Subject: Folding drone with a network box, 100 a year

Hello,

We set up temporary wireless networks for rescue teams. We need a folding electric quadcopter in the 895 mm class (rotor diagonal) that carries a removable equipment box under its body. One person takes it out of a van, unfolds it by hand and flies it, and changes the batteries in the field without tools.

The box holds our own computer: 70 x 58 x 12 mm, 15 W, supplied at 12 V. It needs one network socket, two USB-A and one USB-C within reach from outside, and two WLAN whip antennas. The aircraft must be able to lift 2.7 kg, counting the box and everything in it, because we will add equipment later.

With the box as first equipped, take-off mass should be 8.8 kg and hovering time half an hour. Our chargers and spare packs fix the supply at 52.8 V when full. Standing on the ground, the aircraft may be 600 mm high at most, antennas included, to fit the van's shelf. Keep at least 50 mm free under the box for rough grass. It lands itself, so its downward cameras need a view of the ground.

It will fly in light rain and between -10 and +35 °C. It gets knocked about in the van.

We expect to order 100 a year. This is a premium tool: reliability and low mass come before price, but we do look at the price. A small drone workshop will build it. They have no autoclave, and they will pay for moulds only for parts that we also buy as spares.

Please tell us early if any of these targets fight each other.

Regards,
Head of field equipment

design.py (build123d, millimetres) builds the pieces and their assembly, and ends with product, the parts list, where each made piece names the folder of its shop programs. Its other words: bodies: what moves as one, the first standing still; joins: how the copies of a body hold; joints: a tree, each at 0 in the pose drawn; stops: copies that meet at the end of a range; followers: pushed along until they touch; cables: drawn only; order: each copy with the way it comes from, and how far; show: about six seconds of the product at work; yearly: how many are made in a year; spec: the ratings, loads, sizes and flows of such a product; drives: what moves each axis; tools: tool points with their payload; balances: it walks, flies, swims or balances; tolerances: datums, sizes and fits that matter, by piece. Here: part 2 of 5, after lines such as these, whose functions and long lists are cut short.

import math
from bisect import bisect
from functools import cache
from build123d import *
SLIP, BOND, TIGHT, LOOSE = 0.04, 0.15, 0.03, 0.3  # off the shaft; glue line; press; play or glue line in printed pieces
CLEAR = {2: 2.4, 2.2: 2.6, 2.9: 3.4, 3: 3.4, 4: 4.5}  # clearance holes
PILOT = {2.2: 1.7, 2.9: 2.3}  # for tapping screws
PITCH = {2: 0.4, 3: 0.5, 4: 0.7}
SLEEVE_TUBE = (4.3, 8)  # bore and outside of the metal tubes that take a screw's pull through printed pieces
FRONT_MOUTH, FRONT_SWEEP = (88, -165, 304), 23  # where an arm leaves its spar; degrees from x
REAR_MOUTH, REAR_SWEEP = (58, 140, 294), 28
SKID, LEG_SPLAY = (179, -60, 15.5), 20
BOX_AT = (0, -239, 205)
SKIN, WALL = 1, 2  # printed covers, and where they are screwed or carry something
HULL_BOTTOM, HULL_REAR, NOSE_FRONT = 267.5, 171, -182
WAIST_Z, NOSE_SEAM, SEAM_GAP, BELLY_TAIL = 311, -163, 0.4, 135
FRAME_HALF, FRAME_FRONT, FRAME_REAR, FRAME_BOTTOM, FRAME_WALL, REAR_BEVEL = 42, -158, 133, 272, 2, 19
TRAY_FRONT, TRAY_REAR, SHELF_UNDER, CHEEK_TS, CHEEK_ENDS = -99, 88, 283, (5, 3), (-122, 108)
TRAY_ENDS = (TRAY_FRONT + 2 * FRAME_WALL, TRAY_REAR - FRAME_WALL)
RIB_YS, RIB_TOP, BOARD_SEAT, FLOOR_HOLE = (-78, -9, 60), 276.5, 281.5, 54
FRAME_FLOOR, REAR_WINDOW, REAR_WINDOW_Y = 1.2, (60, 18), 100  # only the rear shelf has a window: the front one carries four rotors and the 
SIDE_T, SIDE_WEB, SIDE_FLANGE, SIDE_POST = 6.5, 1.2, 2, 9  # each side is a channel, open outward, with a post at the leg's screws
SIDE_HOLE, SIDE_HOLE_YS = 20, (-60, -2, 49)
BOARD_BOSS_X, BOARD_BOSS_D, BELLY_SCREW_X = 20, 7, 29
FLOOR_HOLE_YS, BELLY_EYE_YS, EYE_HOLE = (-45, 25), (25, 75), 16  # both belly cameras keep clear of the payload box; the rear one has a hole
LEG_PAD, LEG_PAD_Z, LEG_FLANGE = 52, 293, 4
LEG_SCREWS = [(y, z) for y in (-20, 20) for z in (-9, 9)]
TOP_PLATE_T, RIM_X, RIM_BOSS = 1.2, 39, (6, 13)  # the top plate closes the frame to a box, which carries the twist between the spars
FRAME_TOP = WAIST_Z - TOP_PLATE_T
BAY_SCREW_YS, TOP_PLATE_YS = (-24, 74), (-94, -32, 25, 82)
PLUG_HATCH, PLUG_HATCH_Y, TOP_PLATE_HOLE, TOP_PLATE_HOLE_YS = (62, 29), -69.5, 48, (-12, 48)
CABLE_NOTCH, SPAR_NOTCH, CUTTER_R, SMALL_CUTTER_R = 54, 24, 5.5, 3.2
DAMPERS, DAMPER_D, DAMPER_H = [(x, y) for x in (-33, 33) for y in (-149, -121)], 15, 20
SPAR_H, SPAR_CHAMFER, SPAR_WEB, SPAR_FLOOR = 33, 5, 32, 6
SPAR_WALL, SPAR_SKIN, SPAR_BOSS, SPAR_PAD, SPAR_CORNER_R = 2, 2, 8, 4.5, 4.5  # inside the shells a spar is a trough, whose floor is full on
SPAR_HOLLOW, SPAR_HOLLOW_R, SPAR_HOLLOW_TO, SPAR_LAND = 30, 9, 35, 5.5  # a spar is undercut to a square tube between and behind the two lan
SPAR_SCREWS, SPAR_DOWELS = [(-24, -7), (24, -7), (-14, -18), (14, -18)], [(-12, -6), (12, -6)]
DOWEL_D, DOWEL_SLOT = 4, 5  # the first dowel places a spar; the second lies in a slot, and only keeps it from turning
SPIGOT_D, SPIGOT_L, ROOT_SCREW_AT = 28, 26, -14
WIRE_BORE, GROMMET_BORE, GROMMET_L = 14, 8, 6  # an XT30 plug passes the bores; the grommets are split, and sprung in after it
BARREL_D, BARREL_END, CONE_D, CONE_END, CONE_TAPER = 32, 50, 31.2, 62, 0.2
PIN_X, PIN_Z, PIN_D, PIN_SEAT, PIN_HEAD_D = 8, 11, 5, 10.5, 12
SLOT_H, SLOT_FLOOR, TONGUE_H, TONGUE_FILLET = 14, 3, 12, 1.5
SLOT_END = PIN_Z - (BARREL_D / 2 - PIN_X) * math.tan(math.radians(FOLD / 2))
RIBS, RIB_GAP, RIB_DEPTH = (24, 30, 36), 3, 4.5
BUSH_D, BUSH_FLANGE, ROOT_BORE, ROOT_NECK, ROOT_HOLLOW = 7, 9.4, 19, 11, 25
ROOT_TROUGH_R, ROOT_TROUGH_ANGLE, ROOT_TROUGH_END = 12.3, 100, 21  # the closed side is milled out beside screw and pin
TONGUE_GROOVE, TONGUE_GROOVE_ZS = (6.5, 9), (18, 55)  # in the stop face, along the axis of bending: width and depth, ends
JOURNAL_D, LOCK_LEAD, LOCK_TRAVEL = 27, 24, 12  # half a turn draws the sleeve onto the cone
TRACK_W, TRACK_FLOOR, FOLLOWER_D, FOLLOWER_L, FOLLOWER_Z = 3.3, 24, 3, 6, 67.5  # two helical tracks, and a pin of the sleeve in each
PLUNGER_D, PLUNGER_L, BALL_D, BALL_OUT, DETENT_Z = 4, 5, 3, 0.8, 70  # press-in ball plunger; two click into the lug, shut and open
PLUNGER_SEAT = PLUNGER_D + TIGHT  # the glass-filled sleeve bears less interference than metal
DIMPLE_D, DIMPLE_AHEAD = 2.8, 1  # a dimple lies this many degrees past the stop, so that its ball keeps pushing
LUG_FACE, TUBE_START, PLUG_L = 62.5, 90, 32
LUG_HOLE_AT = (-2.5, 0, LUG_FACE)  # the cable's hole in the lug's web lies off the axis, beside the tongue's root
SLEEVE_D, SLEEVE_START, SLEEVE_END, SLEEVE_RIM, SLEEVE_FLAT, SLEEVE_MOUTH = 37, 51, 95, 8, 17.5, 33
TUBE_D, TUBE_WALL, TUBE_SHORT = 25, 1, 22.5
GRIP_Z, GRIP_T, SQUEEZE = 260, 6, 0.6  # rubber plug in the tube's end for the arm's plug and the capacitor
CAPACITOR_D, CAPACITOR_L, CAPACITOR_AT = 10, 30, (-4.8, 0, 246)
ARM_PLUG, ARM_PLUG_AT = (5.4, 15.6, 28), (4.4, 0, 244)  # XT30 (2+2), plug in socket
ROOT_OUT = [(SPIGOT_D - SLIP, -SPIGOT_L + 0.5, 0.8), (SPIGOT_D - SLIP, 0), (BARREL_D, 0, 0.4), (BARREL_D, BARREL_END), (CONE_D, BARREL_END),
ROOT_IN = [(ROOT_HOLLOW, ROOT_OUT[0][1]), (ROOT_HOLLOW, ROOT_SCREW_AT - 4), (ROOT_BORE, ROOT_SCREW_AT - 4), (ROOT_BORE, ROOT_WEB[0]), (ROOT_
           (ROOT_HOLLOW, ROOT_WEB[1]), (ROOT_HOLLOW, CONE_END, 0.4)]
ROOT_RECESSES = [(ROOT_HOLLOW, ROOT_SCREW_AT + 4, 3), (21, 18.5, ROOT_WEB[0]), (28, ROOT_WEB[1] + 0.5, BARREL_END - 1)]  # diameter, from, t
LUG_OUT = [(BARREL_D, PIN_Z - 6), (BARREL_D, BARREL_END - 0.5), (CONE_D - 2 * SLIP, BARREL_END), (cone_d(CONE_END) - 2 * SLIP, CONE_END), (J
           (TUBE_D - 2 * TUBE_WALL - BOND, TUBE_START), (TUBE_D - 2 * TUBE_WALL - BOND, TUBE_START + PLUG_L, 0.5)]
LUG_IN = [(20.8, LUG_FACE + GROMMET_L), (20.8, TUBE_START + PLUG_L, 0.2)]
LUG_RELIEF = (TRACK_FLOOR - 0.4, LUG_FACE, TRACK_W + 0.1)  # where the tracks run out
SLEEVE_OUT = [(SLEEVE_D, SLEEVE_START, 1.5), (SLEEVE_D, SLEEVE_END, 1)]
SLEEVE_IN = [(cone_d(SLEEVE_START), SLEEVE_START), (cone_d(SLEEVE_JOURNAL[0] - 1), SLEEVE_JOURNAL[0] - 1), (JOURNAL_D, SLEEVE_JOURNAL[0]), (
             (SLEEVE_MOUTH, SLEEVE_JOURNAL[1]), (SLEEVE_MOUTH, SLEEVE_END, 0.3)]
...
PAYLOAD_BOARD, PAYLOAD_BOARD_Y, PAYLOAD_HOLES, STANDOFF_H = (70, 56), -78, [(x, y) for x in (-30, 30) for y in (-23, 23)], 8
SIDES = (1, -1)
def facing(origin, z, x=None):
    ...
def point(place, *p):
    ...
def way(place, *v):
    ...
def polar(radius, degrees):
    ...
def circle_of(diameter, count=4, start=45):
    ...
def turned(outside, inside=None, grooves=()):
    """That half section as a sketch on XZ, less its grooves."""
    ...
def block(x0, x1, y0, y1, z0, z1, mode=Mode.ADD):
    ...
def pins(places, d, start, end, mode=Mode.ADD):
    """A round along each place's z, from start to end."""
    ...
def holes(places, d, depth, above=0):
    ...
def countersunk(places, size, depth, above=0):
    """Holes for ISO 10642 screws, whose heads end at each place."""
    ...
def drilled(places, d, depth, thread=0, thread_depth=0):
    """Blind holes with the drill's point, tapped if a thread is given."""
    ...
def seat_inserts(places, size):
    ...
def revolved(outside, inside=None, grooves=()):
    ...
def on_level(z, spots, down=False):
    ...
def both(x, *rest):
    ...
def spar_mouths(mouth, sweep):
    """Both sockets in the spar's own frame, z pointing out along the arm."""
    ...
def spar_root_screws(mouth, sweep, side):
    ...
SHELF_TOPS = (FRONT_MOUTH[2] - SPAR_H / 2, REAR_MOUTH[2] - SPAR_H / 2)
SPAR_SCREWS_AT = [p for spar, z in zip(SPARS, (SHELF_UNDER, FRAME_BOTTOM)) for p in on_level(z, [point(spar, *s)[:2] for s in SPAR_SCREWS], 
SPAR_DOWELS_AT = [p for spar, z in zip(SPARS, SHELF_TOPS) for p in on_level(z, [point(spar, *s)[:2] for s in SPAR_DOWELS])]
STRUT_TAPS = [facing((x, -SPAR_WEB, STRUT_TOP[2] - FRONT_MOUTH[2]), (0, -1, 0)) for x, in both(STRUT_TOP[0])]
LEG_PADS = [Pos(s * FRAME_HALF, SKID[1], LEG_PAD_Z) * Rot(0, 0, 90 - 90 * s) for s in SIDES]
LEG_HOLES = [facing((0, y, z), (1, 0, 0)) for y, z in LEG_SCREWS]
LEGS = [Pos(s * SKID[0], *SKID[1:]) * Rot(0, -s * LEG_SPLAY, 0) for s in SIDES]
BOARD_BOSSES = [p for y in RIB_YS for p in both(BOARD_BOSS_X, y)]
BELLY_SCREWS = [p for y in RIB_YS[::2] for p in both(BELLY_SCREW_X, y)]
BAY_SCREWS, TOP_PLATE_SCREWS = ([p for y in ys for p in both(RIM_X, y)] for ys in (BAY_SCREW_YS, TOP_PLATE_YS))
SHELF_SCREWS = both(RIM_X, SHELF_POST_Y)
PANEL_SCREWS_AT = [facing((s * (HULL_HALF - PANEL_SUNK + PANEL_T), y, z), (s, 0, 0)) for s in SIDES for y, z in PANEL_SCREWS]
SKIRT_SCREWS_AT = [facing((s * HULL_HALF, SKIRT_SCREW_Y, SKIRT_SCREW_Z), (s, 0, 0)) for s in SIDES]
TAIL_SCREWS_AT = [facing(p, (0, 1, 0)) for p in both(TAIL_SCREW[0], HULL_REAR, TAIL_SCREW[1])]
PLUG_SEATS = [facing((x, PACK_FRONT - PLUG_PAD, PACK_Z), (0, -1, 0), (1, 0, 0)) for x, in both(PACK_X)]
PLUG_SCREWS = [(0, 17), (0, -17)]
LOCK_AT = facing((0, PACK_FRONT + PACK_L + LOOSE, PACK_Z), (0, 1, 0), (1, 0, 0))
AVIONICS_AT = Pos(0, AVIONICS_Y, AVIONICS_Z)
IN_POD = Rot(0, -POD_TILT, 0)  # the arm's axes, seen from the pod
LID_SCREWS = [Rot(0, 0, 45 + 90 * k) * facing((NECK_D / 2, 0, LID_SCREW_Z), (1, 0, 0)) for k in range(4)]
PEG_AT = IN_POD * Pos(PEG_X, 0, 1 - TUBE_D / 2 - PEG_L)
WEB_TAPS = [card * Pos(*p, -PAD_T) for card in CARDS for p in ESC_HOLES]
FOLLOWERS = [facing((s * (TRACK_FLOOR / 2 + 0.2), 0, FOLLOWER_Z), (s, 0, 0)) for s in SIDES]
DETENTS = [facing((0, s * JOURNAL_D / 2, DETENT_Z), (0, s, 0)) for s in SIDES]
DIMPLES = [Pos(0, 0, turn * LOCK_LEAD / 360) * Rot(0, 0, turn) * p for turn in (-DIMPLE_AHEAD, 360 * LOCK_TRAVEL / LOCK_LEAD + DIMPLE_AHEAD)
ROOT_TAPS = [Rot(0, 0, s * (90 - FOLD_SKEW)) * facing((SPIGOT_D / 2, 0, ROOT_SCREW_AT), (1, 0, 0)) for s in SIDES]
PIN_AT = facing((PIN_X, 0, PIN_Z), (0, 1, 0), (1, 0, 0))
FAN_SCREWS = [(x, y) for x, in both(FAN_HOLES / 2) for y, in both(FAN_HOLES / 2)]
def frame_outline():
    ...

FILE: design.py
def frame_pocket():
    front, rear = TRAY_ENDS
    with BuildSketch() as pocket:
        with Locations((0, (front + rear) / 2)):
            RectangleRounded(2 * (FRAME_HALF - SIDE_T), rear - front, CUTTER_R)
    return pocket.sketch


def frame_panels():
    """The thin floor between the ribs."""
    ends = [TRAY_ENDS[0] - BOARD_BOSS_D / 2, *RIB_YS, TRAY_ENDS[1] + BOARD_BOSS_D / 2]
    with BuildSketch() as panels:
        for front, rear in zip(ends, ends[1:]):
            with Locations((0, (front + rear) / 2)):
                RectangleRounded(2 * (FRAME_HALF - SIDE_T), rear - front - BOARD_BOSS_D, CUTTER_R)
    return panels.sketch


def frame_windows():
    with BuildSketch() as windows:
        with Locations(*[(0, y) for y in FLOOR_HOLE_YS]):
            Circle(FLOOR_HOLE / 2)
        with Locations((0, BELLY_EYE_YS[1])):
            Circle(EYE_HOLE / 2)
        with Locations((0, REAR_WINDOW_Y)):
            RectangleRounded(*REAR_WINDOW, CUTTER_R)
    return windows.sketch


def frame_side_windows():
    with BuildSketch() as windows:
        with Locations(*[(y, (FRAME_BOTTOM + FRAME_TOP) / 2) for y in SIDE_HOLE_YS]):
            Circle(SIDE_HOLE / 2)
    return windows.sketch


def frame_side_pockets():
    """In y and z: before, between and behind the leg's two posts, round the bosses of the rim's screws."""
    low, high, under, half = FRAME_BOTTOM + SIDE_FLANGE, FRAME_TOP - SIDE_FLANGE, FRAME_TOP - RIM_BOSS[1], RIM_BOSS[0] / 2
    post, (first, last), middle = LEG_SCREWS[-1][0], BAY_SCREW_YS, TOP_PLATE_YS[2]
    front, rear = SKID[1] + post + SIDE_POST / 2, TOP_PLATE_YS[-1]
    with BuildSketch() as pockets:
        with Locations((SKID[1], (low + high) / 2)):
            Rectangle(2 * post - SIDE_POST, high - low)
        for y0, y1, top in ((TRAY_ENDS[0], 2 * SKID[1] - front, under), (front, rear, under), (first + half, middle - half, high), (middle + half, last - half, high)):
            with Locations((y0, low)):
                Rectangle(y1 - y0, top - low, align=Align.MIN)
        fillet([v for v in pockets.vertices() if abs(v.Y - under) > 0.1 or not front + 1 < v.X < rear - 1], SMALL_CUTTER_R)
    return pockets.sketch


def shelf_room(end):
    """What is open above the front (0) or rear (1) shelf; a cheek on each side ties the spar to the walls."""
    away = (Align.CENTER, (Align.MAX, Align.MIN)[end])
    with BuildSketch() as room:
        with Locations((0, CHEEK_ENDS[end])):
            Rectangle(100, 60, align=away)
        with Locations((0, (TRAY_FRONT, TRAY_REAR)[end])):
            RectangleRounded(2 * (FRAME_HALF - CHEEK_TS[end]), 60, 9, align=away)
    return room.sketch


def make_centre_frame():
    with BuildPart() as frame:
        extrude(Pos(0, 0, FRAME_BOTTOM) * frame_outline(), amount=FRAME_TOP - FRAME_BOTTOM)
        for end, z in enumerate(SHELF_TOPS):
            extrude(Pos(0, 0, z) * shelf_room(end), amount=40, mode=Mode.SUBTRACT)
        cheek_ends = frame.edges().filter_by(Axis.X).filter_by(lambda e: abs(e.center().Y - CHEEK_ENDS[0]) < 0.01)
        fillet(cheek_ends.group_by(Axis.Z)[0], CUTTER_R)  # the front cheeks run out into their shelf
        block(-50, 50, -170, TRAY_FRONT + 2, 260, SHELF_UNDER, Mode.SUBTRACT)
        extrude(Pos(0, 0, RIB_TOP) * frame_pocket(), amount=40, mode=Mode.SUBTRACT)
        extrude(Pos(0, 0, FRAME_BOTTOM + FRAME_FLOOR) * frame_panels(), amount=40, mode=Mode.SUBTRACT)
        extrude(Pos(0, 0, FRAME_BOTTOM) * frame_windows(), amount=40, mode=Mode.SUBTRACT)
        block(-CABLE_NOTCH / 2, CABLE_NOTCH / 2, -110, 100, SHELF_TOPS[0], 320, Mode.SUBTRACT)
        pins(on_level(BOARD_SEAT, BOARD_BOSSES), BOARD_BOSS_D, RIB_TOP - BOARD_SEAT, 0)
        holes(on_level(BOARD_SEAT, BOARD_BOSSES + BELLY_SCREWS), 3, 12)
        drilled(on_level(FRAME_TOP, SHELF_SCREWS + BAY_SCREWS + TOP_PLATE_SCREWS), 3 - PITCH[3], 10, 3, 7.5)
        holes(on_level(SHELF_TOPS[0], DAMPERS), 4, 6)
        holes(SPAR_DOWELS_AT, DOWEL_D, 6)
        countersunk(SPAR_SCREWS_AT, 4, 6)
        holes([pad * h for pad in LEG_PADS for h in LEG_HOLES], 4, SIDE_T)
        extrude(Plane.YZ * frame_side_windows(), amount=FRAME_HALF, both=True, mode=Mode.SUBTRACT)
        for s in SIDES:
            extrude(Plane.YZ.offset(s * FRAME_HALF) * frame_side_pockets(), amount=SIDE_T - SIDE_WEB, both=True, mode=Mode.SUBTRACT)
    return frame.part


def make_top_plate():
    with BuildPart() as plate:
        with BuildSketch():
            with Locations((0, TRAY_FRONT)):
                RectangleRounded(2 * FRAME_HALF + 2, TRAY_REAR - TRAY_FRONT, 3, align=(Align.CENTER, Align.MIN))
            with Locations((0, PLUG_HATCH_Y)):
                RectangleRounded(*PLUG_HATCH, 5, mode=Mode.SUBTRACT)
            with Locations(*[(0, y) for y in TOP_PLATE_HOLE_YS]):
                Circle(TOP_PLATE_HOLE / 2, mode=Mode.SUBTRACT)
            with Locations(*TOP_PLATE_SCREWS, *BAY_SCREWS):
                Circle(CLEAR[3] / 2, mode=Mode.SUBTRACT)
        extrude(amount=TOP_PLATE_T)
    return plate.part


def spar_outline(mouth, sweep):
    """The V with its flat web, seen from above."""
    end, (dx, dy) = spar_mouths(mouth, sweep)[0].position, polar(SPAR_H / 2, 90 - sweep)
    rise = SPAR_H / 2 / math.cos(math.radians(sweep))
    side = [((SPAR_WEB - rise) / math.tan(math.radians(sweep)), -SPAR_WEB), (end.X - dx, end.Y - dy), (end.X + dx, end.Y + dy)]
    with BuildSketch() as outline:
        Polygon(*side, (0, rise), *[(-x, y) for x, y in side[::-1]], align=None)
        fillet([v for v in outline.vertices() if abs(v.X) < side[0][0] + 1], 16)
    return outline.sketch


def spar_room(mouth, sweep, wall):
    """What lies between the two bulkheads, so far inside the spar's sides."""
    half = SPAR_H / 2 - wall
    front, rear = sorted(point(spar_mouths(mouth, sweep)[0], 0, s * half, -spar_depth(mouth, sweep, SPAR_HOLLOW_TO) - SPAR_WALL)[:2] for s in SIDES)
    with BuildSketch() as room:
        side = [(0, front[1] - front[0] / math.tan(math.radians(sweep))), tuple(rear)]
        Polygon(*side, (0, half / math.cos(math.radians(sweep))), (-rear[0], rear[1]), align=None)
        split(bisect_by=Plane.XZ.offset(SPAR_WEB - wall), keep=Keep.BOTTOM)
    return room.sketch


def spar_pocket(mouth, sweep, posts):
    """The trough with the cables' notch. posts: the tapped holes that its front wall thickens for."""
    with BuildSketch() as pocket:
        add(spar_room(mouth, sweep, SPAR_WALL))
        for x in (post.position.X for post in posts):
            with Locations((x + math.copysign(SPAR_BOSS, x), -SPAR_WEB)):
                Rectangle(3 * SPAR_BOSS, 2 * SPAR_BOSS, mode=Mode.SUBTRACT)
        fillet(pocket.vertices().group_by(Axis.Y)[0] + [v for v in pocket.vertices() if abs(v.X) > SPAR_SCREWS[1][0]], SPAR_CORNER_R)
        Rectangle(SPAR_NOTCH, SPAR_H, align=(Align.CENTER, Align.MIN))
    return pocket.sketch


def spar_floor_pocket(mouth, sweep):
    """The thin floor between and behind the screws' pads."""
    x, y = SPAR_DOWELS[1]
    with BuildSketch() as pocket:
        add(spar_room(mouth, sweep, SPAR_CHAMFER + 0.5))
        with Locations(*both(x - SPAR_PAD + SPAR_H / 2, y + SPAR_PAD - SPAR_H / 2)):
            RectangleRounded(SPAR_H, SPAR_H, SPAR_PAD, mode=Mode.SUBTRACT)
        offset(amount=-SMALL_CUTTER_R)
        offset(amount=SMALL_CUTTER_R)
    return pocket.sketch


def dowel_slot():
    with BuildSketch() as slot:
        with Locations(SPAR_DOWELS[1]):
            SlotOverall(DOWEL_SLOT, DOWEL_D + SLIP / 2)
    return slot.sketch


def spar_depth(mouth, sweep, x):
    """How deep a socket's axis has gone where it is x from the middle."""
    return round((mouth[0] - x) / math.cos(math.radians(sweep)))


def spar_undercuts(depth):
    """Height, and depths from the mouth. The first leaves the wall for the root's screw."""
    return [(SPIGOT_D + 0.2, SPAR_LAND, SPIGOT_L - SPAR_LAND), *[(SPAR_HOLLOW, SPIGOT_L, depth)] * (depth > SPIGOT_L)]


def spar(mouth, sweep, screw_side, posts=()):
    mouths, depth = spar_mouths(mouth, sweep), spar_depth(mouth, sweep, SPAR_HOLLOW_TO)
    with BuildPart() as beam:
        extrude(spar_outline(mouth, sweep), amount=SPAR_H / 2, both=True)
        rims = [e for e in beam.edges() if abs(abs(e.center().Z) - SPAR_H / 2) < 0.01 and abs(abs(e.center().X) - mouth[0]) > 0.1]
        chamfer(rims, SPAR_CHAMFER)
        extrude(Pos(0, 0, SPAR_FLOOR - SPAR_H / 2) * spar_pocket(mouth, sweep, posts), amount=SPAR_H, mode=Mode.SUBTRACT)
        extrude(Pos(0, 0, SPAR_SKIN - SPAR_H / 2) * spar_floor_pocket(mouth, sweep), amount=SPAR_FLOOR, mode=Mode.SUBTRACT)
        with Locations(*mouths):
            add(revolved([(SPIGOT_D, -SPIGOT_L), (SPIGOT_D, -0.4), (SPIGOT_D + 0.8, 0)]), mode=Mode.SUBTRACT)
            for high, start, end in spar_undercuts(depth):
                add(slab(high, SPAR_HOLLOW, SPAR_HOLLOW_R, -end, -start), mode=Mode.SUBTRACT)
        holes(mouths, WIRE_BORE, depth + SPAR_WALL + 0.5)
        holes(on_level(SPAR_FLOOR - SPAR_H / 2, SPAR_SCREWS), 4, SPAR_FLOOR)
        holes(on_level(SPAR_FLOOR - SPAR_H / 2, SPAR_DOWELS[:1]), DOWEL_D, SPAR_FLOOR)
        extrude(Pos(0, 0, -SPAR_H / 2) * dowel_slot(), amount=SPAR_FLOOR, mode=Mode.SUBTRACT)
        countersunk(spar_root_screws(mouth, sweep, screw_side), 4, 5)
    return beam.part


def make_front_spar():
    with BuildPart() as beam:
        add(spar(FRONT_MOUTH, FRONT_SWEEP, 1, STRUT_TAPS))
        holes(STRUT_TAPS, 4, 10)
    return beam.part


def make_rear_spar():
    return spar(REAR_MOUTH, REAR_SWEEP, -1)


# ================================================================ batteries and avionics
def bay_outline(half, bottom, top, bevel=BAY_CHAMFER):
    with BuildSketch() as outline:
        with Locations((0, (bottom + top) / 2)):
            Rectangle(2 * half, top - bottom)
        chamfer(outline.vertices().group_by(Axis.Y)[-1], bevel)
    return outline.sketch


def pack_section(grow=0):
    with BuildSketch() as outline:
        Rectangle(PACK_W + 2 * grow, PACK_H + 2 * grow)
        chamfer(outline.vertices().group_by(Axis.X)[-1], PACK_CHAMFER)
    return outline.sketch


def dog_slot():
    """The dog meets its ends a quarter turn apart."""
    spare = math.degrees(LOOSE / 2 / DOG_AT)
    with BuildSketch() as slot:
        with BuildLine(mode=Mode.PRIVATE) as track:
            CenterArc((0, 0), DOG_AT, spare, 90 - 2 * spare)
        SlotArc(track.edge(), DOG_D + LOOSE)
    return slot.sketch


LOCK_DIMPLES = [Pos(*polar(DOG_AT, a)) * Rot(180, 0, 0) for a in (180, 270)]
LOCK_DETENT = LOCK_AT * LOCK_DIMPLES[1]


def make_battery_bay():
    front = PACK_FRONT - BAY_WALL
    with BuildPart() as bay:
        with BuildSketch(Plane.XZ.offset(-BAY_REAR)):
            add(bay_outline(BAY_HALF, WAIST_Z, BAY_TOP))
        extrude(amount=BAY_REAR - front)
        with BuildSketch(Plane.XZ.offset(-PACK_FRONT)):
            with Locations((0, PACK_Z + LOOSE)), PolarLocations(PACK_X, 2):
                add(pack_section(LOOSE))
        extrude(amount=-PACK_L, mode=Mode.SUBTRACT)
        with BuildSketch(Plane.YZ):  # windows through sides and middle wall
            with Locations((BAY_SCREW_YS[0], BAY_WINDOW_Z)), GridLocations((BAY_SCREW_YS[1] - BAY_SCREW_YS[0]) / 2, 0, 4, 1, align=Align.MIN):
                RectangleRounded(*BAY_WINDOW, 8)
        extrude(amount=50, both=True, mode=Mode.SUBTRACT)
        for s in SIDES:  # the middle wall is a web between two rails, and full behind the lock
            block(s, s * 5, PACK_FRONT, BAY_REAR - LOCK_WALL, PACK_Z - PACK_H / 2 + 3, PACK_Z + PACK_H / 2 - 3, Mode.SUBTRACT)
            for ends in GUIDE_GAPS:
                block(s * PACK_X, s * (PACK_X + PACK_W / 2 + LOOSE), *ends, WAIST_Z + BAY_FLOOR, PACK_Z, Mode.SUBTRACT)
        with BuildSketch(Plane.XY.offset(WAIST_Z)):  # and through floor and roof
            with Locations(*both(BAY_SLOT_X, 52)), GridLocations(0, 68, 1, 3):
                RectangleRounded(*BAY_SLOT, 6)
        extrude(amount=100, mode=Mode.SUBTRACT)
        web = PACK_X - PACK_W / 2 - LOOSE
        with BuildSketch(Plane.YZ):  # web and post of the lock
            Polygon((BAY_REAR, PACK_Z - 28), (PACK_FRONT + PACK_L, PACK_Z - 8), (PACK_FRONT + PACK_L, PACK_Z + 8), (BAY_REAR, PACK_Z + 28), align=None)
        extrude(amount=web, both=True)
        pins([LOCK_AT], LOCK_HUB, -22, 0)
        seat_inserts([LOCK_AT], 4)
        pins([LOCK_AT * Pos(0, DOG_AT)], DOG_D, 0, DOG_H)
        pins([LOCK_DETENT], PLUNGER_D, 0, PLUNGER_L, Mode.SUBTRACT)
        with BuildSketch(Plane.YZ):  # avionics shelf with its two webs
            Polygon((SHELF_FRONT, SHELF_Z), (front, SHELF_Z), (front, SHELF_Z + SHELF_WEB_HS[0]), (SHELF_FRONT, SHELF_Z + SHELF_WEB_HS[1]), align=None)
        extrude(amount=SHELF_HALF, both=True)
        block(WALL - SHELF_HALF, SHELF_HALF - WALL, SHELF_FRONT, front, SHELF_Z + WALL, 380, Mode.SUBTRACT)
        block(-32, 32, front - 20, front, SHELF_Z, 330, Mode.SUBTRACT)
        with Locations((0, AVIONICS_Y, SHELF_Z)):
            add(slab(*SHELF_WINDOW, 6, 0, WALL), mode=Mode.SUBTRACT)
        bosses = [AVIONICS_AT * Pos(p) for p in AVIONICS_HOLES]
        pins(bosses, 8, SHELF_Z - AVIONICS_Z, 0)
        for x, y, _ in (boss.position for boss in bosses):
            block(x, math.copysign(SHELF_HALF, x), y - SHELF_RIB[0] / 2, y + SHELF_RIB[0] / 2, SHELF_Z, SHELF_Z + SHELF_RIB[1])
        seat_inserts(bosses, 3)
        posts = on_level(0, SHELF_SCREWS)
        pins(posts, SHELF_POST_D, WAIST_Z + LOOSE, SHELF_Z + SHELF_POST_H)
        pins(posts, SHELF_TOE_D, FRAME_TOP, SHELF_Z)
        with Locations(*PLUG_SEATS):
            add(slab(*PLUG_PLATE, 2, 1 - PLUG_PAD, 0))
            Box(*PACK_PLUG[:2], 2 * PLUG_PAD, mode=Mode.SUBTRACT)
        holes([seat * Pos(p) for seat in PLUG_SEATS for p in PLUG_SCREWS], PILOT[2.2], PLUG_PAD - 1)
        feet = on_level(WAIST_Z + BAY_FLOOR, BAY_SCREWS + SHELF_SCREWS)
        holes(feet, CLEAR[3], BAY_FLOOR + TOP_PLATE_T)
        holes(feet, 6.5, 0, 80)
        holes(on_level(WAIST_Z, TOP_PLATE_SCREWS[2:], True), 6.5, BAY_FLOOR)
        for x, _, z in (p.position for p in TAIL_SCREWS_AT):  # lugs that hang into the belly's tail
            block(x - 4.5, x + 4.5, BAY_REAR - 10, HULL_REAR - WALL - LOOSE, z - 4.5, WAIST_Z + 1)
        holes([p for p in PANEL_SCREWS_AT + SKIRT_SCREWS_AT + TAIL_SCREWS_AT if p.position.Z < PACK_Z], PILOT[2.2], 11)
    return bay.part


def lock_outline():
    with BuildSketch() as outline:
        Circle(LOCK_HUB / 2)
        SlotOverall(LOCK_L, LOCK_W)
        fillet([v for v in outline.vertices() if abs(v.X) < LOCK_HUB / 2 - 0.1], 3.5)
    return outline.sketch


def dimples(places):
    with Locations(*places):
        add(revolved([(0.01, -DIMPLE_D / 2), (DIMPLE_D + 1, 0.5)]), mode=Mode.SUBTRACT)


def make_battery_lock():
    with BuildPart() as lock:
        extrude(lock_outline(), amount=LOCK_T)
        holes([Pos(0, 0, LOCK_T)], PIVOT_D + 0.1, LOCK_T)
        extrude(dog_slot(), amount=DOG_H + 0.5, mode=Mode.SUBTRACT)
        dimples(LOCK_DIMPLES)
    return lock.part


def board(size, mounting, radius=3, hole=3.2):
    with BuildPart() as plate:
        with BuildSketch():
            RectangleRounded(*size, radius)
            for spot in mounting:
                with Locations(spot):
                    Circle(hole / 2, mode=Mode.SUBTRACT)
        extrude(amount=PCB_T)
    return plate.part


POWER_HOLES = [(x, y - RIB_YS[1]) for x, y in BOARD_BOSSES]


def make_power_board():
    return board(POWER_SIZE, POWER_HOLES)


def make_flight_board():
    return board(AVIONICS_SIZE, AVIONICS_HOLES)


def make_payload_board():
    return board(PAYLOAD_BOARD, PAYLOAD_HOLES)

def make_speed_controller():
    with BuildPart() as card:
        add(board((ESC_W, ESC_H), ESC_HOLES, 1, 2.2))
        holes(on_level(PCB_T, ESC_PHASES + ESC_SUPPLY), 2.15, PCB_T)
    return card.part


def sink_section(width, height, pitch, port_x):
    """An extruded comb, across y, with two thick fins that take screws."""
    count = int(width // pitch) | 1
    with BuildSketch() as comb:
        Rectangle(width, SINK_BASE, align=(Align.CENTER, Align.MIN))
        with GridLocations(pitch, 0, count, 1):
            Rectangle(SINK_FIN, height, align=(Align.CENTER, Align.MIN))
        with Locations(*both(port_x, 0)):
            Rectangle(SINK_PORT, height, align=(Align.CENTER, Align.MIN))
    return comb.sketch


def make_radio_heat_sink():
    with BuildPart() as sink:
        extrude(Plane.XZ * sink_section(RADIO_SINK[0], RADIO_SINK[2], 8, FAN_HOLES / 2), amount=RADIO_SINK[1] / 2, both=True)
        drilled(on_level(RADIO_SINK[2], FAN_SCREWS), PILOT[2.9], 9)
    return sink.part


def make_box_heat_sink():
    with BuildPart() as sink:
        extrude(Plane.XZ * sink_section(SINK[0], SINK[2], 8, SINK_SCREWS[-1][0]), amount=SINK[1] / 2, both=True)
        holes(on_level(0, SINK_SCREWS, True), 3, SINK[2])
    return sink.part


# ================================================================ arm
def root_trough():
    with BuildSketch() as trough:
        with BuildLine(mode=Mode.PRIVATE) as track:
            CenterArc((0, 0), ROOT_TROUGH_R - CUTTER_R, 180 - ROOT_TROUGH_ANGLE / 2, ROOT_TROUGH_ANGLE)
        SlotArc(track.edge(), 2 * CUTTER_R)
    return trough.sketch


def make_arm_root():
    with BuildPart() as root:
        revolve(turned(ROOT_OUT, ROOT_IN), Axis.Z)
        for recess in ROOT_RECESSES:
            pins([Pos()], *recess, Mode.SUBTRACT)
        extrude(Pos(0, 0, -SPIGOT_L) * root_trough(), amount=SPIGOT_L + ROOT_TROUGH_END, mode=Mode.SUBTRACT)
        with BuildSketch(Plane.YZ.offset(SLOT_FLOOR)):  # the lug's slot: its floor and its end are the stops
            with Locations((0, SLOT_END)):
                RectangleRounded(SLOT_H, 80, 3, align=(Align.CENTER, Align.MIN))
        extrude(amount=20, mode=Mode.SUBTRACT)
        for s in SIDES:
            for z in RIBS:
                block(s * (BARREL_D / 2 - RIB_DEPTH), s * 20, -20, 20, z - RIB_GAP / 2, z + RIB_GAP / 2, Mode.SUBTRACT)
            pins([PIN_AT], PIN_HEAD_D + 1, s * PIN_SEAT, s * 20, Mode.SUBTRACT)
        holes([PIN_AT], PIN_D, 20, 20)
        holes(ROOT_TAPS, 4, SPIGOT_D / 2 - 3)
    return root.part


def tongue_outline():
    """The lug's tongue in its own x and z: a knuckle round the pin that widens to the barrel."""
    knuckle, back = PIN_X - SLOT_FLOOR, BARREL_D / 2 + 1
    lean = math.degrees(math.acos(knuckle / (back - PIN_X)))
    dx, dz = polar(knuckle, -lean)
    with BuildSketch() as outline:
        with BuildLine():
            Polyline((PIN_X + dx, PIN_Z + dz), (back, PIN_Z), (back, LUG_FACE), (SLOT_FLOOR, LUG_FACE), (SLOT_FLOOR, PIN_Z))
            ThreePointArc((SLOT_FLOOR, PIN_Z), (PIN_X, PIN_Z - knuckle), (PIN_X + dx, PIN_Z + dz))
        make_face()
    return outline.sketch


def tongue_groove():
    start, end = TONGUE_GROOVE_ZS
    with BuildSketch(Plane.YZ.offset(SLOT_FLOOR)) as groove:
        with Locations((0, (start + end) / 2)):
            SlotOverall(end - start, TONGUE_GROOVE[0], rotation=90)
    return groove.sketch


LUG_RIBS = [(BARREL_D - 4, z - RIB_GAP / 2, RIB_GAP) for z in RIBS]


def lock_track():
    """One right-hand track, which passes FOLLOWER_Z on the x axis; in half turns."""
    with BuildPart() as half:
        with BuildLine(mode=Mode.PRIVATE) as path:
            Helix(LOCK_LEAD, LOCK_LEAD / 2, JOURNAL_D / 2)
        with BuildSketch(Plane.XZ):
            with Locations((TRACK_FLOOR / 2, 0)):
                Rectangle(2, TRACK_W, align=(Align.MIN, Align.CENTER))
        sweep(path=path.edge(), is_frenet=True)
    return [Pos(0, 0, FOLLOWER_Z + LOCK_LEAD * turn / 360) * Rot(0, 0, turn) * half.part for turn in (-50, 130, 310)]


def make_arm_lug():
    with BuildPart() as keep:
        extrude(Plane.XZ * tongue_outline(), amount=TONGUE_H / 2, both=True)
        block(-20, 20, -20, 20, LUG_FACE, 200)
        cheeks = keep.edges().filter_by(Axis.X).filter_by_position(Axis.Y, -TONGUE_H, TONGUE_H)
        fillet(cheeks.group_by(Axis.Z)[-1], TONGUE_FILLET)
    with BuildPart() as lug:
        revolve(turned(LUG_OUT, [(0, LUG_OUT[0][1]), (0, LUG_IN[0][1]), *LUG_IN], [*LUG_RIBS, LUG_RELIEF]), Axis.Z)
        for start in (0, 180):
            for stretch in lock_track():
                add(Rot(0, 0, start) * stretch, mode=Mode.SUBTRACT)
        add(keep.part, mode=Mode.INTERSECT)
        extrude(tongue_groove(), amount=TONGUE_GROOVE[1], mode=Mode.SUBTRACT)
        pins([Pos(LUG_HOLE_AT)], WIRE_BORE, 0, GROMMET_L, Mode.SUBTRACT)
        holes([PIN_AT], BUSH_D, 20, 20)
        dimples(DIMPLES)
    return lug.part


def make_lock_sleeve():
    with BuildPart() as sleeve:
        revolve(turned(SLEEVE_OUT, SLEEVE_IN, SLEEVE_RINGS), Axis.Z)
        for s in SIDES:  # thumb flats
            block(-20, 20, s * SLEEVE_FLAT, s * 25, SLEEVE_START + SLEEVE_RIM, SLEEVE_END - SLEEVE_RIM, Mode.SUBTRACT)
        holes(FOLLOWERS, FOLLOWER_D - TIGHT, 0, 10)
        holes(DETENTS, PLUNGER_SEAT, 1, 10)
    return sleeve.part


def make_sleeve_stop():
    return revolved(STOP_OUT, STOP_IN)


def make_hinge_pin():
    return revolved(PIN_OUT, grooves=[PIN_GROOVE])


def make_hinge_bush():
    return revolved(BUSH_OUT, BUSH_IN)


def pod_outline(grow=0):
    with BuildSketch() as outline:
        with BuildLine():
            for s in SIDES:
                ThreePointArc(*[(x, s * y) for x, y in POD_SIDE])
            for x, y in (POD_SIDE[0], POD_SIDE[-1]):
                Line((x, -y), (x, y))
        make_face()
        chamfer(outline.vertices().group_by(Axis.X)[-1], POD_BEVEL)
        if grow:
            offset(amount=grow, kind=Kind.INTERSECTION)
    return outline.sketch


def pod_room():
    """The pod's hollow, seen from below: it leaves a ledge on each side for the motor's screws."""
    with BuildSketch() as room:
        add(pod_outline(-POD_WALL))
        with Locations((POD_OUT - LAMP_T - 1.2, 0)):
            Rectangle(20, 60, align=(Align.MIN, Align.CENTER), mode=Mode.SUBTRACT)
        with Locations(*[(0, s * (LEDGE_Y + 10)) for s in SIDES]):
            Rectangle(2 * LEDGE_X, 20, mode=Mode.SUBTRACT)
        fillet(room.vertices(), 1.5)
    return room.sketch


ALONG_TUBE = facing((0, 0, 0), way(IN_POD, 1, 0, 0))
CLAMP_TAPS = [IN_POD * Pos(p) for p in CLAMP_SCREWS]
LAMP_AT = facing((POD_OUT - LAMP_T + 0.3, 0, LAMP_Z), (1, 0, 0), (0, 1, 0))
LAMP_LEAD = LAMP_AT * Pos(0, 8)


def lamp_seat():
    with BuildSketch(Plane(LAMP_AT)) as seat:
        RectangleRounded(LAMP_W + 1, LAMP_H + 1, 3.5)
    return seat.sketch


@cache
def pod_body():
    """Pod and clamp as one."""
    with BuildPart() as facets:
        extrude(Pos(0, 0, POD_BOTTOM) * pod_outline(CREASE_H), amount=30)
        with BuildSketch(Plane.XZ):
            Polygon(*POD_CREASE, align=None)
        extrude(amount=30, both=True, mode=Mode.INTERSECT)
    with BuildPart() as pod:
        extrude(Pos(0, 0, POD_BOTTOM) * pod_outline(), amount=POD_TOP - POD_BOTTOM)
        revolve(turned([(70, POD_BOTTOM - 1), (70, POD_TOP - 9), (NECK_D - 2, POD_TOP + 1)]), Axis.Z, mode=Mode.INTERSECT)
        revolve(turned([(NECK_D, 0), (NECK_D, NECK_TOP)], grooves=[(NECK_D - 0.8, POD_TOP + 1, 1)]), Axis.Z)
        add(facets.part)
        with Locations(ALONG_TUBE):
            add(revolved([(CLAMP_D - 2, CLAMP_END, 1), (CLAMP_D - 2, -26), (CLAMP_D + 6, -12), (CLAMP_D + 6, -8)]))
        with BuildSketch(Plane.XZ):  # gusset under the clamp
            Polygon((-15, POD_BOTTOM), (-15, -10), (-42, -10), (-42, -19), (-33, POD_BOTTOM), align=None)
        extrude(amount=6, both=True)
        with Locations(*CLAMP_TAPS):
            add(revolved([(CLAMP_LUG_D, -CLAMP_LUG_H - 2, 2), (CLAMP_LUG_D, CLAMP_LUG_H, 0.5)]))
        with Locations(IN_POD):
            for x, y in CLAMP_SCREWS[1::2]:  # webs behind the lugs
                block(x - CLAMP_LUG_D / 2, x + CLAMP_LUG_D / 2, -y, y, -CLAMP_LUG_H - 2, CLAMP_LUG_H)
    return pod.part


def pod_casting(stock=0):
    """stock: what it has for machining."""
    with BuildPart() as pod:
        add(pod_body())
        if stock:
            extrude([f for f in pod.faces().filter_by(Plane.XY) if round(f.center().Z, 2) in (POD_BOTTOM, NECK_TOP)], amount=stock)
        with Locations(IN_POD):
            block(CLAMP_END - 5, CLAMP_START, -30, 30, 0, 30, Mode.SUBTRACT)
        extrude(Pos(0, 0, POD_ROOF) * pod_room(), amount=-40, mode=Mode.SUBTRACT)
        pins([Pos()], POD_BORE - 2 * stock, POD_BOTTOM + LEDGE_T + stock, NECK_TOP + 1, Mode.SUBTRACT)
        extrude(lamp_seat(), amount=LAMP_T, mode=Mode.SUBTRACT)
    return pod.part


def make_pod():
    """Aluminium: it carries both motors, and gives the controllers' heat to the rotors' wash."""
    with BuildPart() as pod:
        add(pod_casting())
        pins([Pos()], POD_RECESS, POD_BOTTOM + LEDGE_T, POD_RECESS_TOP, Mode.SUBTRACT)
        pins([ALONG_TUBE], TUBE_D, CLAMP_END - 1, SADDLE_END, Mode.SUBTRACT)
        pins([ALONG_TUBE], POD_MOUTH, CLAMP_END, MOUTH_END, Mode.SUBTRACT)
        holes([Pos(0, 0, POD_BOTTOM + LEDGE_T)], CARRIER_BOSS, LEDGE_T)
        holes(on_level(POD_BOTTOM + LEDGE_T, MOTOR_SCREWS), CLEAR[3], LEDGE_T)
        drilled(CLAMP_TAPS, 3 - PITCH[3], 9.5, 3, 7.5)
        holes([PEG_AT], PEG_D, 3, PEG_L)
        countersunk(LID_SCREWS, 3, 4)
        holes([LAMP_LEAD], LAMP_HOLE, 5)
    return pod.part


def clamp_casting():
    """In the arm's axes."""
    with BuildPart() as clamp:
        with Locations(IN_POD.inverse()):
            add(pod_body())
        block(CLAMP_END - 5, CLAMP_INNER, -30, 30, CLAMP_GAP, 30, Mode.INTERSECT)
    return clamp.part


def make_pod_clamp():
    """It stands a gap off the pod, so that its screws squeeze the tube."""
    screws = on_level(CLAMP_SEAT, CLAMP_SCREWS)
    with BuildPart() as clamp:
        add(clamp_casting())
        holes([facing((0, 0, 0), (1, 0, 0))], TUBE_D, -CLAMP_END)
        holes(screws, CLEAR[3], CLAMP_SEAT)
        holes(screws, 6, 0, 15)
    return clamp.part


def make_lead_grip():
    with BuildPart() as grip:
        with BuildSketch():
            Circle((TUBE_D - 2 * TUBE_WALL + SQUEEZE) / 2)
            with Locations(CAPACITOR_AT[:2]):
                Circle((CAPACITOR_D - SQUEEZE) / 2, mode=Mode.SUBTRACT)
            with Locations(ARM_PLUG_AT[:2]):
                RectangleRounded(ARM_PLUG[0] - SQUEEZE, ARM_PLUG[1] - SQUEEZE, 1.5, mode=Mode.SUBTRACT)
        extrude(amount=GRIP_T)
    return grip.part


def web_window():
    with BuildSketch() as window:
        with Locations((0, CARRIER_BOSS_TOP)):
            RectangleRounded(WEB_WINDOW[0], WEB_WINDOW[1] - CARRIER_BOSS_TOP, 3, align=(Align.CENTER, Align.MIN))
    return window.sketch


def carrier_pilot():
    with BuildSketch() as pilot:
        Circle(CARRIER_BOSS / 2 - SLIP)
        Rectangle(ESC_W, WEB_T)
        fillet([v for v in pilot.vertices() if abs(v.X) < CARRIER_BOSS / 2 and v.Y], CUTTER_R)
    return pilot.sketch


def make_carrier():
    """The pod's floor. The controllers are screwed to its web and wired to the motor on the bench; all goes into the pod from below."""
    with BuildPart() as carrier:
        extrude(Pos(0, 0, MOTOR_FACE) * pod_outline(), amount=POD_BOTTOM - MOTOR_FACE)
        extrude(Pos(0, 0, POD_BOTTOM) * carrier_pilot(), amount=CARRIER_BOSS_TOP - POD_BOTTOM)
        block(-ESC_W / 2, ESC_W / 2, -WEB_T / 2, WEB_T / 2, POD_BOTTOM, WEB_TOP)
        extrude(Plane.XZ * web_window(), amount=WEB_T, both=True, mode=Mode.SUBTRACT)
        underside = on_level(MOTOR_FACE, [(0, 0)], True)
        holes(underside, MOTOR_PILOT, 1.3)
        holes(underside, BEARING_D, 4.5)
        holes(on_level(POD_BOTTOM, MOTOR_SCREWS), CLEAR[3], 3)
        holes([Pos(*PHASE_AT, POD_BOTTOM)], PHASE_HOLE, 3)
        holes(WEB_TAPS, 2, WEB_T)
    return carrier.part


def make_pod_lid():
    with BuildPart() as lid:
        revolve(turned(LID_OUT, LID_IN), Axis.Z)
        holes(on_level(LID_FLOOR, circle_of(LID_CIRCLE)), CLEAR[3], LID_FLOOR - NECK_TOP)
        holes(LID_SCREWS, 3, 6)
    return lid.part


def make_upper_base():
    """The front pods' lid, with the upper motor's post."""
    with BuildPart() as base:
        revolve(turned(UPPER_BASE_OUT, UPPER_BASE_IN), Axis.Z)
        pins([Pos()], *UPPER_RECESS, Mode.SUBTRACT)
        holes([Pos(0, UPPER_LEAD_HOLE[1], UPPER_FLOOR[1])], UPPER_LEAD_HOLE[0], 3)
        holes(LID_SCREWS, 3, 6)
    return base.part


def make_antenna_cap():
    return revolved(ANTENNA_CAP_OUT, ANTENNA_CAP_IN)


def make_motor_cap():
    """The upper motor's bell: air and rain pass from its top through the windings and out under its skirt."""
    with BuildPart() as cap:
        revolve(turned(MOTOR_CAP_OUT, MOTOR_CAP_IN), Axis.Z)
        holes(on_level(CAP_TOP, circle_of(2 * UPPER_VENT_AT, UPPER_VENTS, 0)), UPPER_VENT_D, 5)
        holes(on_level(UPPER_SEAT, HUB_SCREWS), 3, 5)
    return cap.part


# ================================================================ motor and propeller
def sectors(count, inner, outer, spoke, radius):
    """The openings between the spokes of a wheel."""
    with BuildSketch() as openings:
        Circle(outer)
        Circle(inner, mode=Mode.SUBTRACT)
        with PolarLocations(0, count):
            Rectangle(outer + 1, spoke, align=(Align.MIN, Align.CENTER), mode=Mode.SUBTRACT)
        fillet(openings.vertices(), radius)
    return openings.sketch


def base_windows():
    with BuildSketch() as windows:
        for k, start in enumerate(BASE_WINDOW_STARTS):
            openings = sectors(len(BASE_WINDOW_STARTS), start, MOTOR_D / 2 - BASE_RIM, BASE_SPOKE, 2.7)
            add(openings.faces().sort_by(lambda f: math.atan2(f.center().Y, f.center().X) % math.tau)[k])
    return windows.sketch


def make_motor_base():
    with BuildPart() as base:
        revolve(turned(BASE_OUT, BASE_IN), Axis.Z)
        pins([Pos()], *POST_RECESS, Mode.SUBTRACT)
        add(ring(BASE_OUT[2][0], MOTOR_D - 2 * BASE_RIM, BASE_UNDER, MOTOR_FACE - BASE_WEB), mode=Mode.SUBTRACT)
        extrude(Pos(0, 0, BASE_UNDER) * base_windows(), amount=10, mode=Mode.SUBTRACT)
        holes(on_level(MOTOR_FACE, MOTOR_SCREWS), 3, MOTOR_FACE - BASE_UNDER)
        holes(on_level(MOTOR_FACE, [PHASE_AT]), PHASE_HOLE, MOTOR_FACE - BASE_UNDER)
    return base.part


def make_motor_bell():
    with BuildPart() as bell:
        revolve(turned(BELL_OUT, BELL_IN), Axis.Z)
        add(ring(BELL_BOSS, BELL_IN[2][0], BELL_BOTTOM + BELL_WEB, BELL_FLOOR), mode=Mode.SUBTRACT)
        pins(on_level(BELL_VENT_Z, circle_of(2 * BELL_VENT_AT, BELL_VENTS, 18)), BELL_VENT_CUTTER, 0, BELL_VENT_H, Mode.SUBTRACT)
        holes(on_level(BELL_FLOOR, circle_of(2 * BELL_HOLE_AT, BELL_HOLES, 0)), BELL_HOLE_D, BELL_FLOOR - BELL_BOTTOM)
        holes(on_level(BELL_FLOOR, [(0, y) for y, in both(HUB_SCREW_Y)]), 3, BELL_FLOOR - BELL_BOTTOM)
    return bell.part


def make_motor_shaft():
    return revolved(SHAFT_OUT, SHAFT_IN, [SHAFT_GROOVE])


HUB_PIVOTS, HUB_SCREWS = both(PIVOT_X, 0), [(0, y) for y, in both(HUB_SCREW_Y)]


def hub_cores():
    """Spots, diameter and depth: under the block, and under the blades' seats."""
    return [([p for y, in both(y) for p in both(x, y)], d, top - HUB_SKIN) for (d, x, y), top in zip(HUB_CORES, (HUB_T + HUB_BLOCK_H, HUB_T))]


def hub_outline():
    with BuildSketch() as outline:
        block_half, (dx, dy) = PIVOT_X - ROOT_HALF, polar(HUB_END_R, 60)
        with BuildLine():
            for s in SIDES:
                Polyline((-PIVOT_X - dx, s * dy), (-block_half, s * HUB_W / 2), (block_half, s * HUB_W / 2), (PIVOT_X + dx, s * dy))
                ThreePointArc((s * (PIVOT_X + dx), dy), (s * (PIVOT_X + HUB_END_R), 0), (s * (PIVOT_X + dx), -dy))
        make_face()
    return outline.sketch


def make_hub():
    top = HUB_T + HUB_BLOCK_H
    with BuildPart() as hub:
        extrude(hub_outline(), amount=top)
        for s in SIDES:  # the block between these steps stops the blades
            block(s * (PIVOT_X - ROOT_HALF), s * 40, -20, 20, HUB_T, top, Mode.SUBTRACT)
        holes([Pos(0, 0, top)], HUB_PILOT, top)
        holes([Pos(0, 0, top)], HUB_HOLLOW, HUB_BLOCK_H)
        for spots, d, depth in hub_cores():
            holes(on_level(0, spots, True), d, depth)
        holes(on_level(top, HUB_SCREWS), CLEAR[3], top)
        holes(on_level(HUB_T, HUB_PIVOTS), 4, HUB_T)
        holes(on_level(HUB_T, HUB_PIVOTS), PIVOT_D, SHOULDER_SEAT)  # the shoulder, not the thread, takes the blade's pull
        holes(on_level(HUB_T, HUB_PIVOTS), SPRING_D + 0.5, SPRING_SEAT)
    return hub.part


def make_hub_plate():
    with BuildPart() as plate:
        extrude(hub_outline(), amount=HUB_PLATE_T)
        holes(on_level(HUB_PLATE_T, HUB_SCREWS), CLEAR[3], HUB_PLATE_T)
        holes(on_level(HUB_PLATE_T, HUB_PIVOTS), PIVOT_D, HUB_PLATE_T)
    return plate.part


def blade_stations(coning, count=19):
    """BLADE_ROWS at even steps, on curves that don't overshoot: x, leading and trailing edge, thickness, edge thickness, slope, height."""
    xs = [row[0] for row in BLADE_ROWS]
    rates = [[(v - u) / (b[0] - a[0]) for u, v in zip(a, b)] for a, b in zip(BLADE_ROWS, BLADE_ROWS[1:])]
    slopes = [[1, 0, 0, 0, 0, 0], *([2 * p * q / (p + q) if p * q > 0 else 0 for p, q in zip(a, b)] for a, b in zip(rates, rates[1:])), rates[-1]]
    stations = []
    for i in range(count):
        x = xs[0] + (xs[-1] - xs[0]) * i / (count - 1)
        k = min(bisect(xs, x), len(xs) - 1) - 1
        h = xs[k + 1] - xs[k]
        t = (x - xs[k]) / h
        row = [(1 + 2 * t) * (1 - t) ** 2 * a + t * (1 - t) ** 2 * h * p + t * t * (3 - 2 * t) * b + t * t * (t - 1) * h * q for a, b, p, q in zip(BLADE_ROWS[k], BLADE_ROWS[k + 1], slopes[k], slopes[k + 1])]
        stations.append((x, *row[1:5], math.tan(math.radians(row[5])), (x - xs[0]) ** 2 / (xs[-1] - xs[0]) * math.tan(math.radians(coning))))
    return stations


def aerofoil(hand, x, lead, trail, thick, edge, slope, height):
    shape = [(0, 0), (0.08, 0.55), (0.2, 0.9), (0.35, 1), (0.55, 0.85), (0.78, 0.47), (1, 0)]  # along the chord, share of the thickness
    with BuildSketch(Plane.YZ.offset(x)) as outline:
        with BuildLine():
            skins = []
            for side, share in ((1, 0.85), (-1, 0.15)):
                ys = [(lead + (trail - lead) * u, f) for u, f in shape]
                skins.append([(hand * y, height + y * slope + side * (edge / 2 + (thick - edge) * share * f)) for y, f in ys])
                Spline(*skins[-1])
            for end in (0, -1):
                Line(skins[0][end], skins[1][end])
        make_face()
    return outline.sketch


def blade(hand, coning):
    """hand: 1 turns anticlockwise, seen from above."""
    tip = PROP_D / 2 - PIVOT_X
    with BuildPart() as part:
        loft([aerofoil(hand, *station) for station in blade_stations(coning)])
        with BuildSketch():
            with BuildLine():
                eye = ROOT_HALF - LOOSE
                Polyline((0, eye), (3, ROOT_HALF), (ROOT_L, ROOT_HALF), (ROOT_L, -ROOT_HALF), (3, -ROOT_HALF), (0, -eye))
                ThreePointArc((0, -eye), (-eye, 0), (0, eye))
            make_face()
            Circle(EYE_BUSH / 2, mode=Mode.SUBTRACT)
        extrude(amount=ROOT_T / 2, both=True)
        block(-20, -GATE_FLAT, -10, 10, -5, 5, Mode.SUBTRACT)  # where the gate is cut off
        with BuildSketch():  # raked tip
            with BuildLine():
                ThreePointArc((tip - TIP_RAKE - 4, hand * 12), (tip - 4, -hand * 2), (tip - 0.5, -hand * 20))
                Polyline((tip - 0.5, -hand * 20), (tip + 20, -hand * 20), (tip + 20, hand * 12), (tip - TIP_RAKE - 4, hand * 12))
            make_face()
        extrude(amount=40, both=True, mode=Mode.SUBTRACT)
    return part.part


def make_blade_cw():
    return blade(-1, LOWER_CONING)


def make_blade_ccw():
    return blade(1, LOWER_CONING)


def make_upper_blade_cw():
    return blade(-1, UPPER_CONING)


def make_upper_blade_ccw():
    return blade(1, UPPER_CONING)


# ================================================================ legs
LEG_IN_PAD = LEG_PADS[0].inverse() * LEGS[0]

def socket_neck(inset):
    with BuildSketch(Plane.YZ) as neck:
        with Locations((0, -2)):
            RectangleRounded(SOCKET_D - 4 - 2 * inset, 25 - 2 * inset, 8 - inset)
    return neck.sketch


def socket_casting(stock=0):
    """stock: what the casting has for machining."""
    reach, seat = point(LEG_IN_PAD, 0, 0, SOCKET_TOP - 8)[0], COLLAR_THREAD + BOND - 2 * stock
    with BuildPart() as elbow:
        extrude(socket_neck(0), amount=reach)
        with BuildSketch(Plane.YZ.offset(-stock)):
            RectangleRounded(LEG_PAD, 32, 6)
        extrude(amount=LEG_FLANGE + stock)
        fillet([e for e in elbow.edges() if abs(e.center().X - LEG_FLANGE) < 0.01 and abs(e.center().Y) < 14 and abs(e.center().Z) < 15], 1.2)
        with Locations(LEG_IN_PAD):
            add(revolved([(SOCKET_D - 1, SOCKET_Z, 0.5), (SOCKET_D + 1, SOCKET_TOP - 10), (SOCKET_D, SOCKET_TOP + 4, 4)]))
        pins([LEG_IN_PAD], seat, SOCKET_Z - 5, LEG_BARREL_OUT[-1][1] - stock, Mode.SUBTRACT)
        pins([LEG_IN_PAD], LEG_D + 1, SOCKET_Z, SOCKET_TOP + 4 - SOCKET_WALL, Mode.SUBTRACT)
    return elbow.part


def make_leg_socket():
    with BuildPart() as elbow:
        add(socket_casting())
        extrude(socket_neck(SOCKET_WALL), amount=SOCKET_POCKET, mode=Mode.SUBTRACT)
        holes(LEG_HOLES, CLEAR[4], 0, LEG_FLANGE)
    return elbow.part


def make_leg_barrel():
    with BuildPart() as barrel:
        revolve(turned(LEG_BARREL_OUT, LEG_BARREL_IN), Axis.Z)
        holes([facing((LEG_PIN_X, 0, LEG_PIN_Z), (0, 1, 0))], 3, 20, 20)
    return barrel.part


def make_leg_ring():
    return revolved(LEG_RING_OUT, LEG_RING_IN)


def make_leg_collar():
    return revolved(COLLAR_OUT, COLLAR_IN)


def make_tee():
    along = facing((0, 0, 0), (0, 1, 0))
    with BuildPart() as tee:
        with Locations(along):
            add(revolved([(TEE_D + 1.6, -TEE_L / 2, 0.6), (TEE_D + 1.6, 4 - TEE_L / 2), (TEE_D, 5 - TEE_L / 2), (TEE_D, TEE_L / 2 - 5), (TEE_D + 1.6, TEE_L / 2 - 4), (TEE_D + 1.6, TEE_L / 2, 0.6)]))
        revolve(turned([(TEE_D - 3, 0), (TEE_STEM_D, LEG_START + 1), (TEE_STEM_D, TEE_STEM_H, 0.8)]), Axis.Z)
        with BuildSketch(Plane.YZ):  # webs
            Polygon((-18, 8), (18, 8), (11, 22), (-11, 22), align=None)
        extrude(amount=2, both=True)
        holes([along], SKID_D + LOOSE, TEE_L, TEE_L)
        pins([Pos()], LEG_D + LOOSE, LEG_START, TEE_STEM_H, Mode.SUBTRACT)
    return tee.part


def make_foot():
    with BuildPart() as foot:
        Sphere(FOOT_D / 2)
        revolve(turned([(SKID_D + 4, -FOOT_NECK, 0.6), (SKID_D + 5, -6)]), Axis.Z)
        pins([Pos()], FOOT_BORE, -FOOT_D, FOOT_DEEP, Mode.SUBTRACT)
    return foot.part


# ================================================================ payload mount
def make_damper_plate():
    rear, front = DAMPERS[1][1] + 11, DAMPERS[0][1] - 11
    with BuildPart() as plate:
        with BuildSketch() as outline:
            with BuildLine():
                dx, dy = polar(PLATE_NOSE_R, -11)
                Polyline((dx, MOUNT_Y + dy), (PLATE_HALF, front), (PLATE_HALF, rear), (-PLATE_HALF, rear), (-PLATE_HALF, front), (-dx, MOUNT_Y + dy))
                ThreePointArc((-dx, MOUNT_Y + dy), (0, MOUNT_Y - PLATE_NOSE_R), (dx, MOUNT_Y + dy))
            make_face()
            fillet(outline.vertices().group_by(Axis.Y)[-1], 10)
            with Locations((0, PLATE_WINDOW_Y)):
                RectangleRounded(*PLATE_WINDOW, 10, mode=Mode.SUBTRACT)
            with Locations(*DAMPERS, *[(x, MOUNT_Y + y) for x, y in circle_of(MOUNT_CIRCLE)]):
                Circle(CLEAR[4] / 2, mode=Mode.SUBTRACT)
        extrude(amount=PLATE_T)
    return plate.part


def make_mount_ring():
    with BuildPart() as ring:
        revolve(turned(MOUNT_RING_OUT, MOUNT_RING_IN), Axis.Z)
        holes(on_level(MOUNT_RING_H, circle_of(MOUNT_CIRCLE)), SLEEVE_TUBE[1] + LOOSE, MOUNT_RING_H)
        extrude(Rot(0, 0, 45) * sectors(4, *MOUNT_RING_CORE, MOUNT_RING_SPOKE, 1), amount=MOUNT_RING_H - SKIN, mode=Mode.SUBTRACT)
    return ring.part


def make_dome():
    with BuildPart() as dome:
        revolve(turned([(DOME_D, 0), (DOME_TOP_D + 8, DOME_H - 6, 2), (DOME_TOP_D - 16, DOME_H, 2)]), Axis.Z)
        revolve(turned([(DOME_D - 2.8, 0), (DOME_TOP_D + 6, DOME_H - 7, 1.5), (DOME_TOP_D - 17, DOME_H - SKIN, 1.5)]), Axis.Z, mode=Mode.SUBTRACT)
        columns = on_level(DOME_H, circle_of(MOUNT_CIRCLE))
        pins(columns, 12, -DOME_H, -1)
        holes(columns, SLEEVE_TUBE[1] + LOOSE, DOME_H)
        with BuildPart(mode=Mode.ADD):  # ribs down the flank
            revolve(turned([(DOME_D + 2, 0), (DOME_TOP_D + 10, DOME_H - 6)], [(DOME_D - 2, 0), (DOME_TOP_D + 6, DOME_H - 6)]), Axis.Z)
            with BuildSketch():
                with PolarLocations(DOME_TOP_D / 2, DOME_RIBS, 180 / DOME_RIBS):
                    Rectangle(20, 2, align=(Align.MIN, Align.CENTER))
            extrude(amount=DOME_H, mode=Mode.INTERSECT)
        holes([Pos(0, 0, DOME_H)], MOUNT_RING_IN[0][0], 4)
        holes([Rot(0, 0, a) * facing((DOME_TOP_D / 2 + 8, 0, DOME_H - 8), (1, 0, 0.6)) for a in (-45, 45, 135, 225)], 5, 9)
    return dome.part


YOKE_Z, YOKE_EYE_Z = DOME_H + MOUNT_RING_H, STRUT_FOOT[2] - BOX_AT[2]
YOKE_EYE_Y = STRUT_FOOT[1] + STRUT_DAMPER_H - MOUNT_Y
YOKE_EYES = [facing((x, YOKE_EYE_Y, YOKE_EYE_Z), (0, -1, 0)) for x, in both(STRUT_FOOT[0])]


def make_yoke():
    x, y = YOKE_FOOT
    with BuildPart() as yoke:
        revolve(turned([(YOKE_D, YOKE_Z, 1), (YOKE_D, YOKE_Z + YOKE_H, 1)]), Axis.Z)
        for s in SIDES:
            with BuildLine(mode=Mode.PRIVATE) as bow:
                ThreePointArc((s * YOKE_ROOT[0], YOKE_ROOT[1], YOKE_Z + YOKE_H / 2), (s * 48, (YOKE_ROOT[1] + y) / 2, YOKE_Z - 2), (s * x, y, 7))
            with BuildSketch(Plane(bow.edge() @ 0, z_dir=bow.edge() % 0)):
                Circle(YOKE_ARM_D / 2)
            sweep(path=bow.edge())
            with Locations((s * x, y)):
                add(revolved([(16, 0), (16, 13, 3)]))
            with BuildSketch(Plane.XZ.offset(-YOKE_EYE_Y)):
                SlotCenterPoint((s * (STRUT_FOOT[0] + x) / 2, YOKE_EYE_Z - 8), (s * STRUT_FOOT[0], YOKE_EYE_Z), DAMPER_D - 2)
            extrude(amount=2 * (YOKE_EYE_Y - y))
        holes([Pos(0, 0, YOKE_Z + YOKE_H)], MOUNT_PILOT + LOOSE, YOKE_H)
        holes(on_level(YOKE_Z + YOKE_H, circle_of(MOUNT_CIRCLE)), SLEEVE_TUBE[1] + LOOSE, YOKE_H)
        seat_inserts(YOKE_EYES, 4)
        seat_inserts(on_level(0, both(x, y), True), 3)
    return yoke.part


def strut_outline():
    drop = STRUT_FOOT[1] - STRUT_TOP[1]
    with BuildSketch() as outline:
        Polygon((-6, 0), (-6, -STRUT_PAD), (5.5, -STRUT_PAD), (STRUT_RUN - 13, drop - STRUT_PAD), (STRUT_RUN + 6, drop - STRUT_PAD), (STRUT_RUN + 6, drop), (STRUT_RUN - 7.5, drop), (11, 0), align=None)
        fillet([v for v in outline.vertices() if 0 < v.X < STRUT_RUN], 5.5)
        fillet([v for v in outline.vertices() if not 0 < v.X < STRUT_RUN], 1.5)
    return outline.sketch


STRUT_HOLES = [facing((0, 0, 0), (0, 1, 0)), facing((STRUT_RUN, STRUT_FOOT[1] - STRUT_TOP[1], 0), (0, 1, 0))]


def strut_channel():
    """On the long face that looks toward the body."""
    back = strut_outline().edges().sort_by(SortBy.LENGTH)[-2:].sort_by(Axis.Y)[-1]
    top, foot = (Vector(v) for v in back.vertices().sort_by(Axis.X))
    with BuildSketch(Plane(back.center(), x_dir=foot - top, z_dir=(top - foot).cross(Vector(0, 0, 1)))) as channel:
        SlotOverall(*STRUT_CHANNEL[:2])
    return channel.sketch


def make_strut():
    with BuildPart() as strut:
        extrude(strut_outline(), amount=STRUT_W / 2, both=True)
        extrude(strut_channel(), amount=-STRUT_CHANNEL[2], mode=Mode.SUBTRACT)
        holes(STRUT_HOLES, CLEAR[4], STRUT_PAD)
    return strut.part


# ================================================================ payload box
def folded(plane, half, top, bottom, width):
    """A channel of sheet, open downward: its section lies in the plane."""
    with BuildPart() as channel:
        with BuildSketch(plane):
            with Locations((0, top)):
                RectangleRounded(2 * half, 200, BEND_R + SHEET, align=(Align.CENTER, Align.MAX))
            with Locations((0, top - SHEET)):
                RectangleRounded(2 * (half - SHEET), 200, BEND_R, align=(Align.CENTER, Align.MAX), mode=Mode.SUBTRACT)
            with Locations((0, bottom)):
                Rectangle(400, 400, align=(Align.CENTER, Align.MAX), mode=Mode.SUBTRACT)
        extrude(amount=width / 2, both=True)
    return channel.part
